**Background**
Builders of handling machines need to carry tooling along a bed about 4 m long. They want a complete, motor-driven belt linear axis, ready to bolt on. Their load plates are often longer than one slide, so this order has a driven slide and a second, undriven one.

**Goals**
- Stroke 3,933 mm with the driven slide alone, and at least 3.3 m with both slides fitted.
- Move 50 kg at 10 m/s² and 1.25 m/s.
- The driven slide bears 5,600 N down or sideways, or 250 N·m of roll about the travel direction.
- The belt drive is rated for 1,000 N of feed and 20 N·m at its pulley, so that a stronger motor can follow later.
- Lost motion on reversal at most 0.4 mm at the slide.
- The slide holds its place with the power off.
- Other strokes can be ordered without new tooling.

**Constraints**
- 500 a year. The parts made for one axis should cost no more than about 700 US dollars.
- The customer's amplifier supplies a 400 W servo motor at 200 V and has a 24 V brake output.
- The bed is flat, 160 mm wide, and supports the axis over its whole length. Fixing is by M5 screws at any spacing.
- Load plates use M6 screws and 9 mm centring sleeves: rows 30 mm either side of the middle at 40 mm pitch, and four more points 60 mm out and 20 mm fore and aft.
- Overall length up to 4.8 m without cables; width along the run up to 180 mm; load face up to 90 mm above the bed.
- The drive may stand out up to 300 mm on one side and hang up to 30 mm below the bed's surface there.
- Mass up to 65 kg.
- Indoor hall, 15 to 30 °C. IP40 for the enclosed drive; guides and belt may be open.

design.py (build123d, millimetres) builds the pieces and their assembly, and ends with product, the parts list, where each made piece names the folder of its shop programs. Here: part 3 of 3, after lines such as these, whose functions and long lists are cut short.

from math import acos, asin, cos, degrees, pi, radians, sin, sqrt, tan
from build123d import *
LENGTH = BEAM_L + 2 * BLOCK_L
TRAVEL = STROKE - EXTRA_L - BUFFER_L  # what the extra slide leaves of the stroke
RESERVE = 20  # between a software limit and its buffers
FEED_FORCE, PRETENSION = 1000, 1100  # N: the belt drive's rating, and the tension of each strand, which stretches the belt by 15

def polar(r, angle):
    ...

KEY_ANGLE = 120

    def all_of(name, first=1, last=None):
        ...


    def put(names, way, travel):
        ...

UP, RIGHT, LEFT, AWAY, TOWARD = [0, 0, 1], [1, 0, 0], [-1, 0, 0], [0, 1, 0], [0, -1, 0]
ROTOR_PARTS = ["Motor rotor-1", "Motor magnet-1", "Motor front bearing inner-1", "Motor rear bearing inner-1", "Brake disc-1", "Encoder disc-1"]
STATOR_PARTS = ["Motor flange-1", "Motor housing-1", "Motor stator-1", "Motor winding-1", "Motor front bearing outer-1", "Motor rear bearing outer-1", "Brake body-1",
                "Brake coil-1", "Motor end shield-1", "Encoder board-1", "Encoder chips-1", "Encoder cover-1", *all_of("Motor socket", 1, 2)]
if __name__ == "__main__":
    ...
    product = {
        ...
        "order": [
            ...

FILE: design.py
            {"group": "drive", "steps": [
                {"put": ["Output housing-1"]}, put("Housing retaining ring-1", LEFT, 30), put("Housing retaining ring-2", RIGHT, 30), put("@planet carrier", RIGHT, 80),
                put(["Output bearing inner-1", "Output bearing outer-1"], LEFT, 55), put("Carrier retaining ring-1", LEFT, 45), put("Output seal-1", LEFT, 40),
                put("Ring gear-1", RIGHT, 40), put("@input side", RIGHT, 30), put(all_of("Housing screw", 1, 4), RIGHT, 70),
                put("Motor adapter-1", RIGHT, 35), put(all_of("Adapter screw", 1, 4), RIGHT, 45), put(STATOR_PARTS + ROTOR_PARTS, RIGHT, 40), put(all_of("Motor screw", 1, 4), RIGHT, 130),
                put("Clamp screw-2", AWAY, 50), put("Access plug-1", AWAY, 10),
                put("Key-1", [0, *polar(1, KEY_ANGLE - 90)], 10), put("Clamp hub-1", LEFT, 30), put("Clamp screw-1", AWAY, 30)]},
            # The slide is pushed along until the pulley has turned the spider's gaps to the jaws; the lead-ins take up 7 degrees.
            put("@drive", RIGHT, 60), put(all_of("Gearbox screw", 1, 4), RIGHT, 30),
            put(["Power plug-1", "Encoder plug-1"], TOWARD, 10), put(all_of("Plug screw", 1, 4), TOWARD, 30), {"put": all_of("Cable tie", 1, 4) + all_of("Long cable tie", 1, 2), "in_place": "tied"},
            put(all_of("Pulley cap", 1, 2), UP, 20), put(["Bore plug-1", "Bore plug-2"], LEFT, 15), put("Bore plug-3", RIGHT, 15), put("Warning label-1", UP, 5),
        ],
        "show": [{"move": {"travel": RESERVE - TRAVEL}, "seconds": 4.5}, {"move": {"travel": -TRAVEL + 600}, "seconds": 1}, {"move": {"travel": 0}, "seconds": 3.8}],
        "carries": [{"on": ["Driven slide-1"], "newtons": 5600}],
        "stands": False, "mounted": ["Beam-1"],
        # The mass is an estimate, summed from the axis's weight per metre and its drive; the length leaves the cables out.
        # The loads are what guides and belt are rated for; the motor that is fitted gives less, as listed under drives.
        "spec": {"grams": 58000, "size": [None, LENGTH, None], "volts": 200, "watts": 400, "ip": 40,
                 "loads": [{"on": "Driven slide-1", "newtons": 5600, "way": RIGHT}, {"joint": "travel", "newtons": FEED_FORCE}, {"joint": "drive pulley", "newton_metres": 20},
                           {"on": "Pulley-1", "newtons": 2 * PRETENSION + FEED_FORCE, "way": AWAY}]},
    }
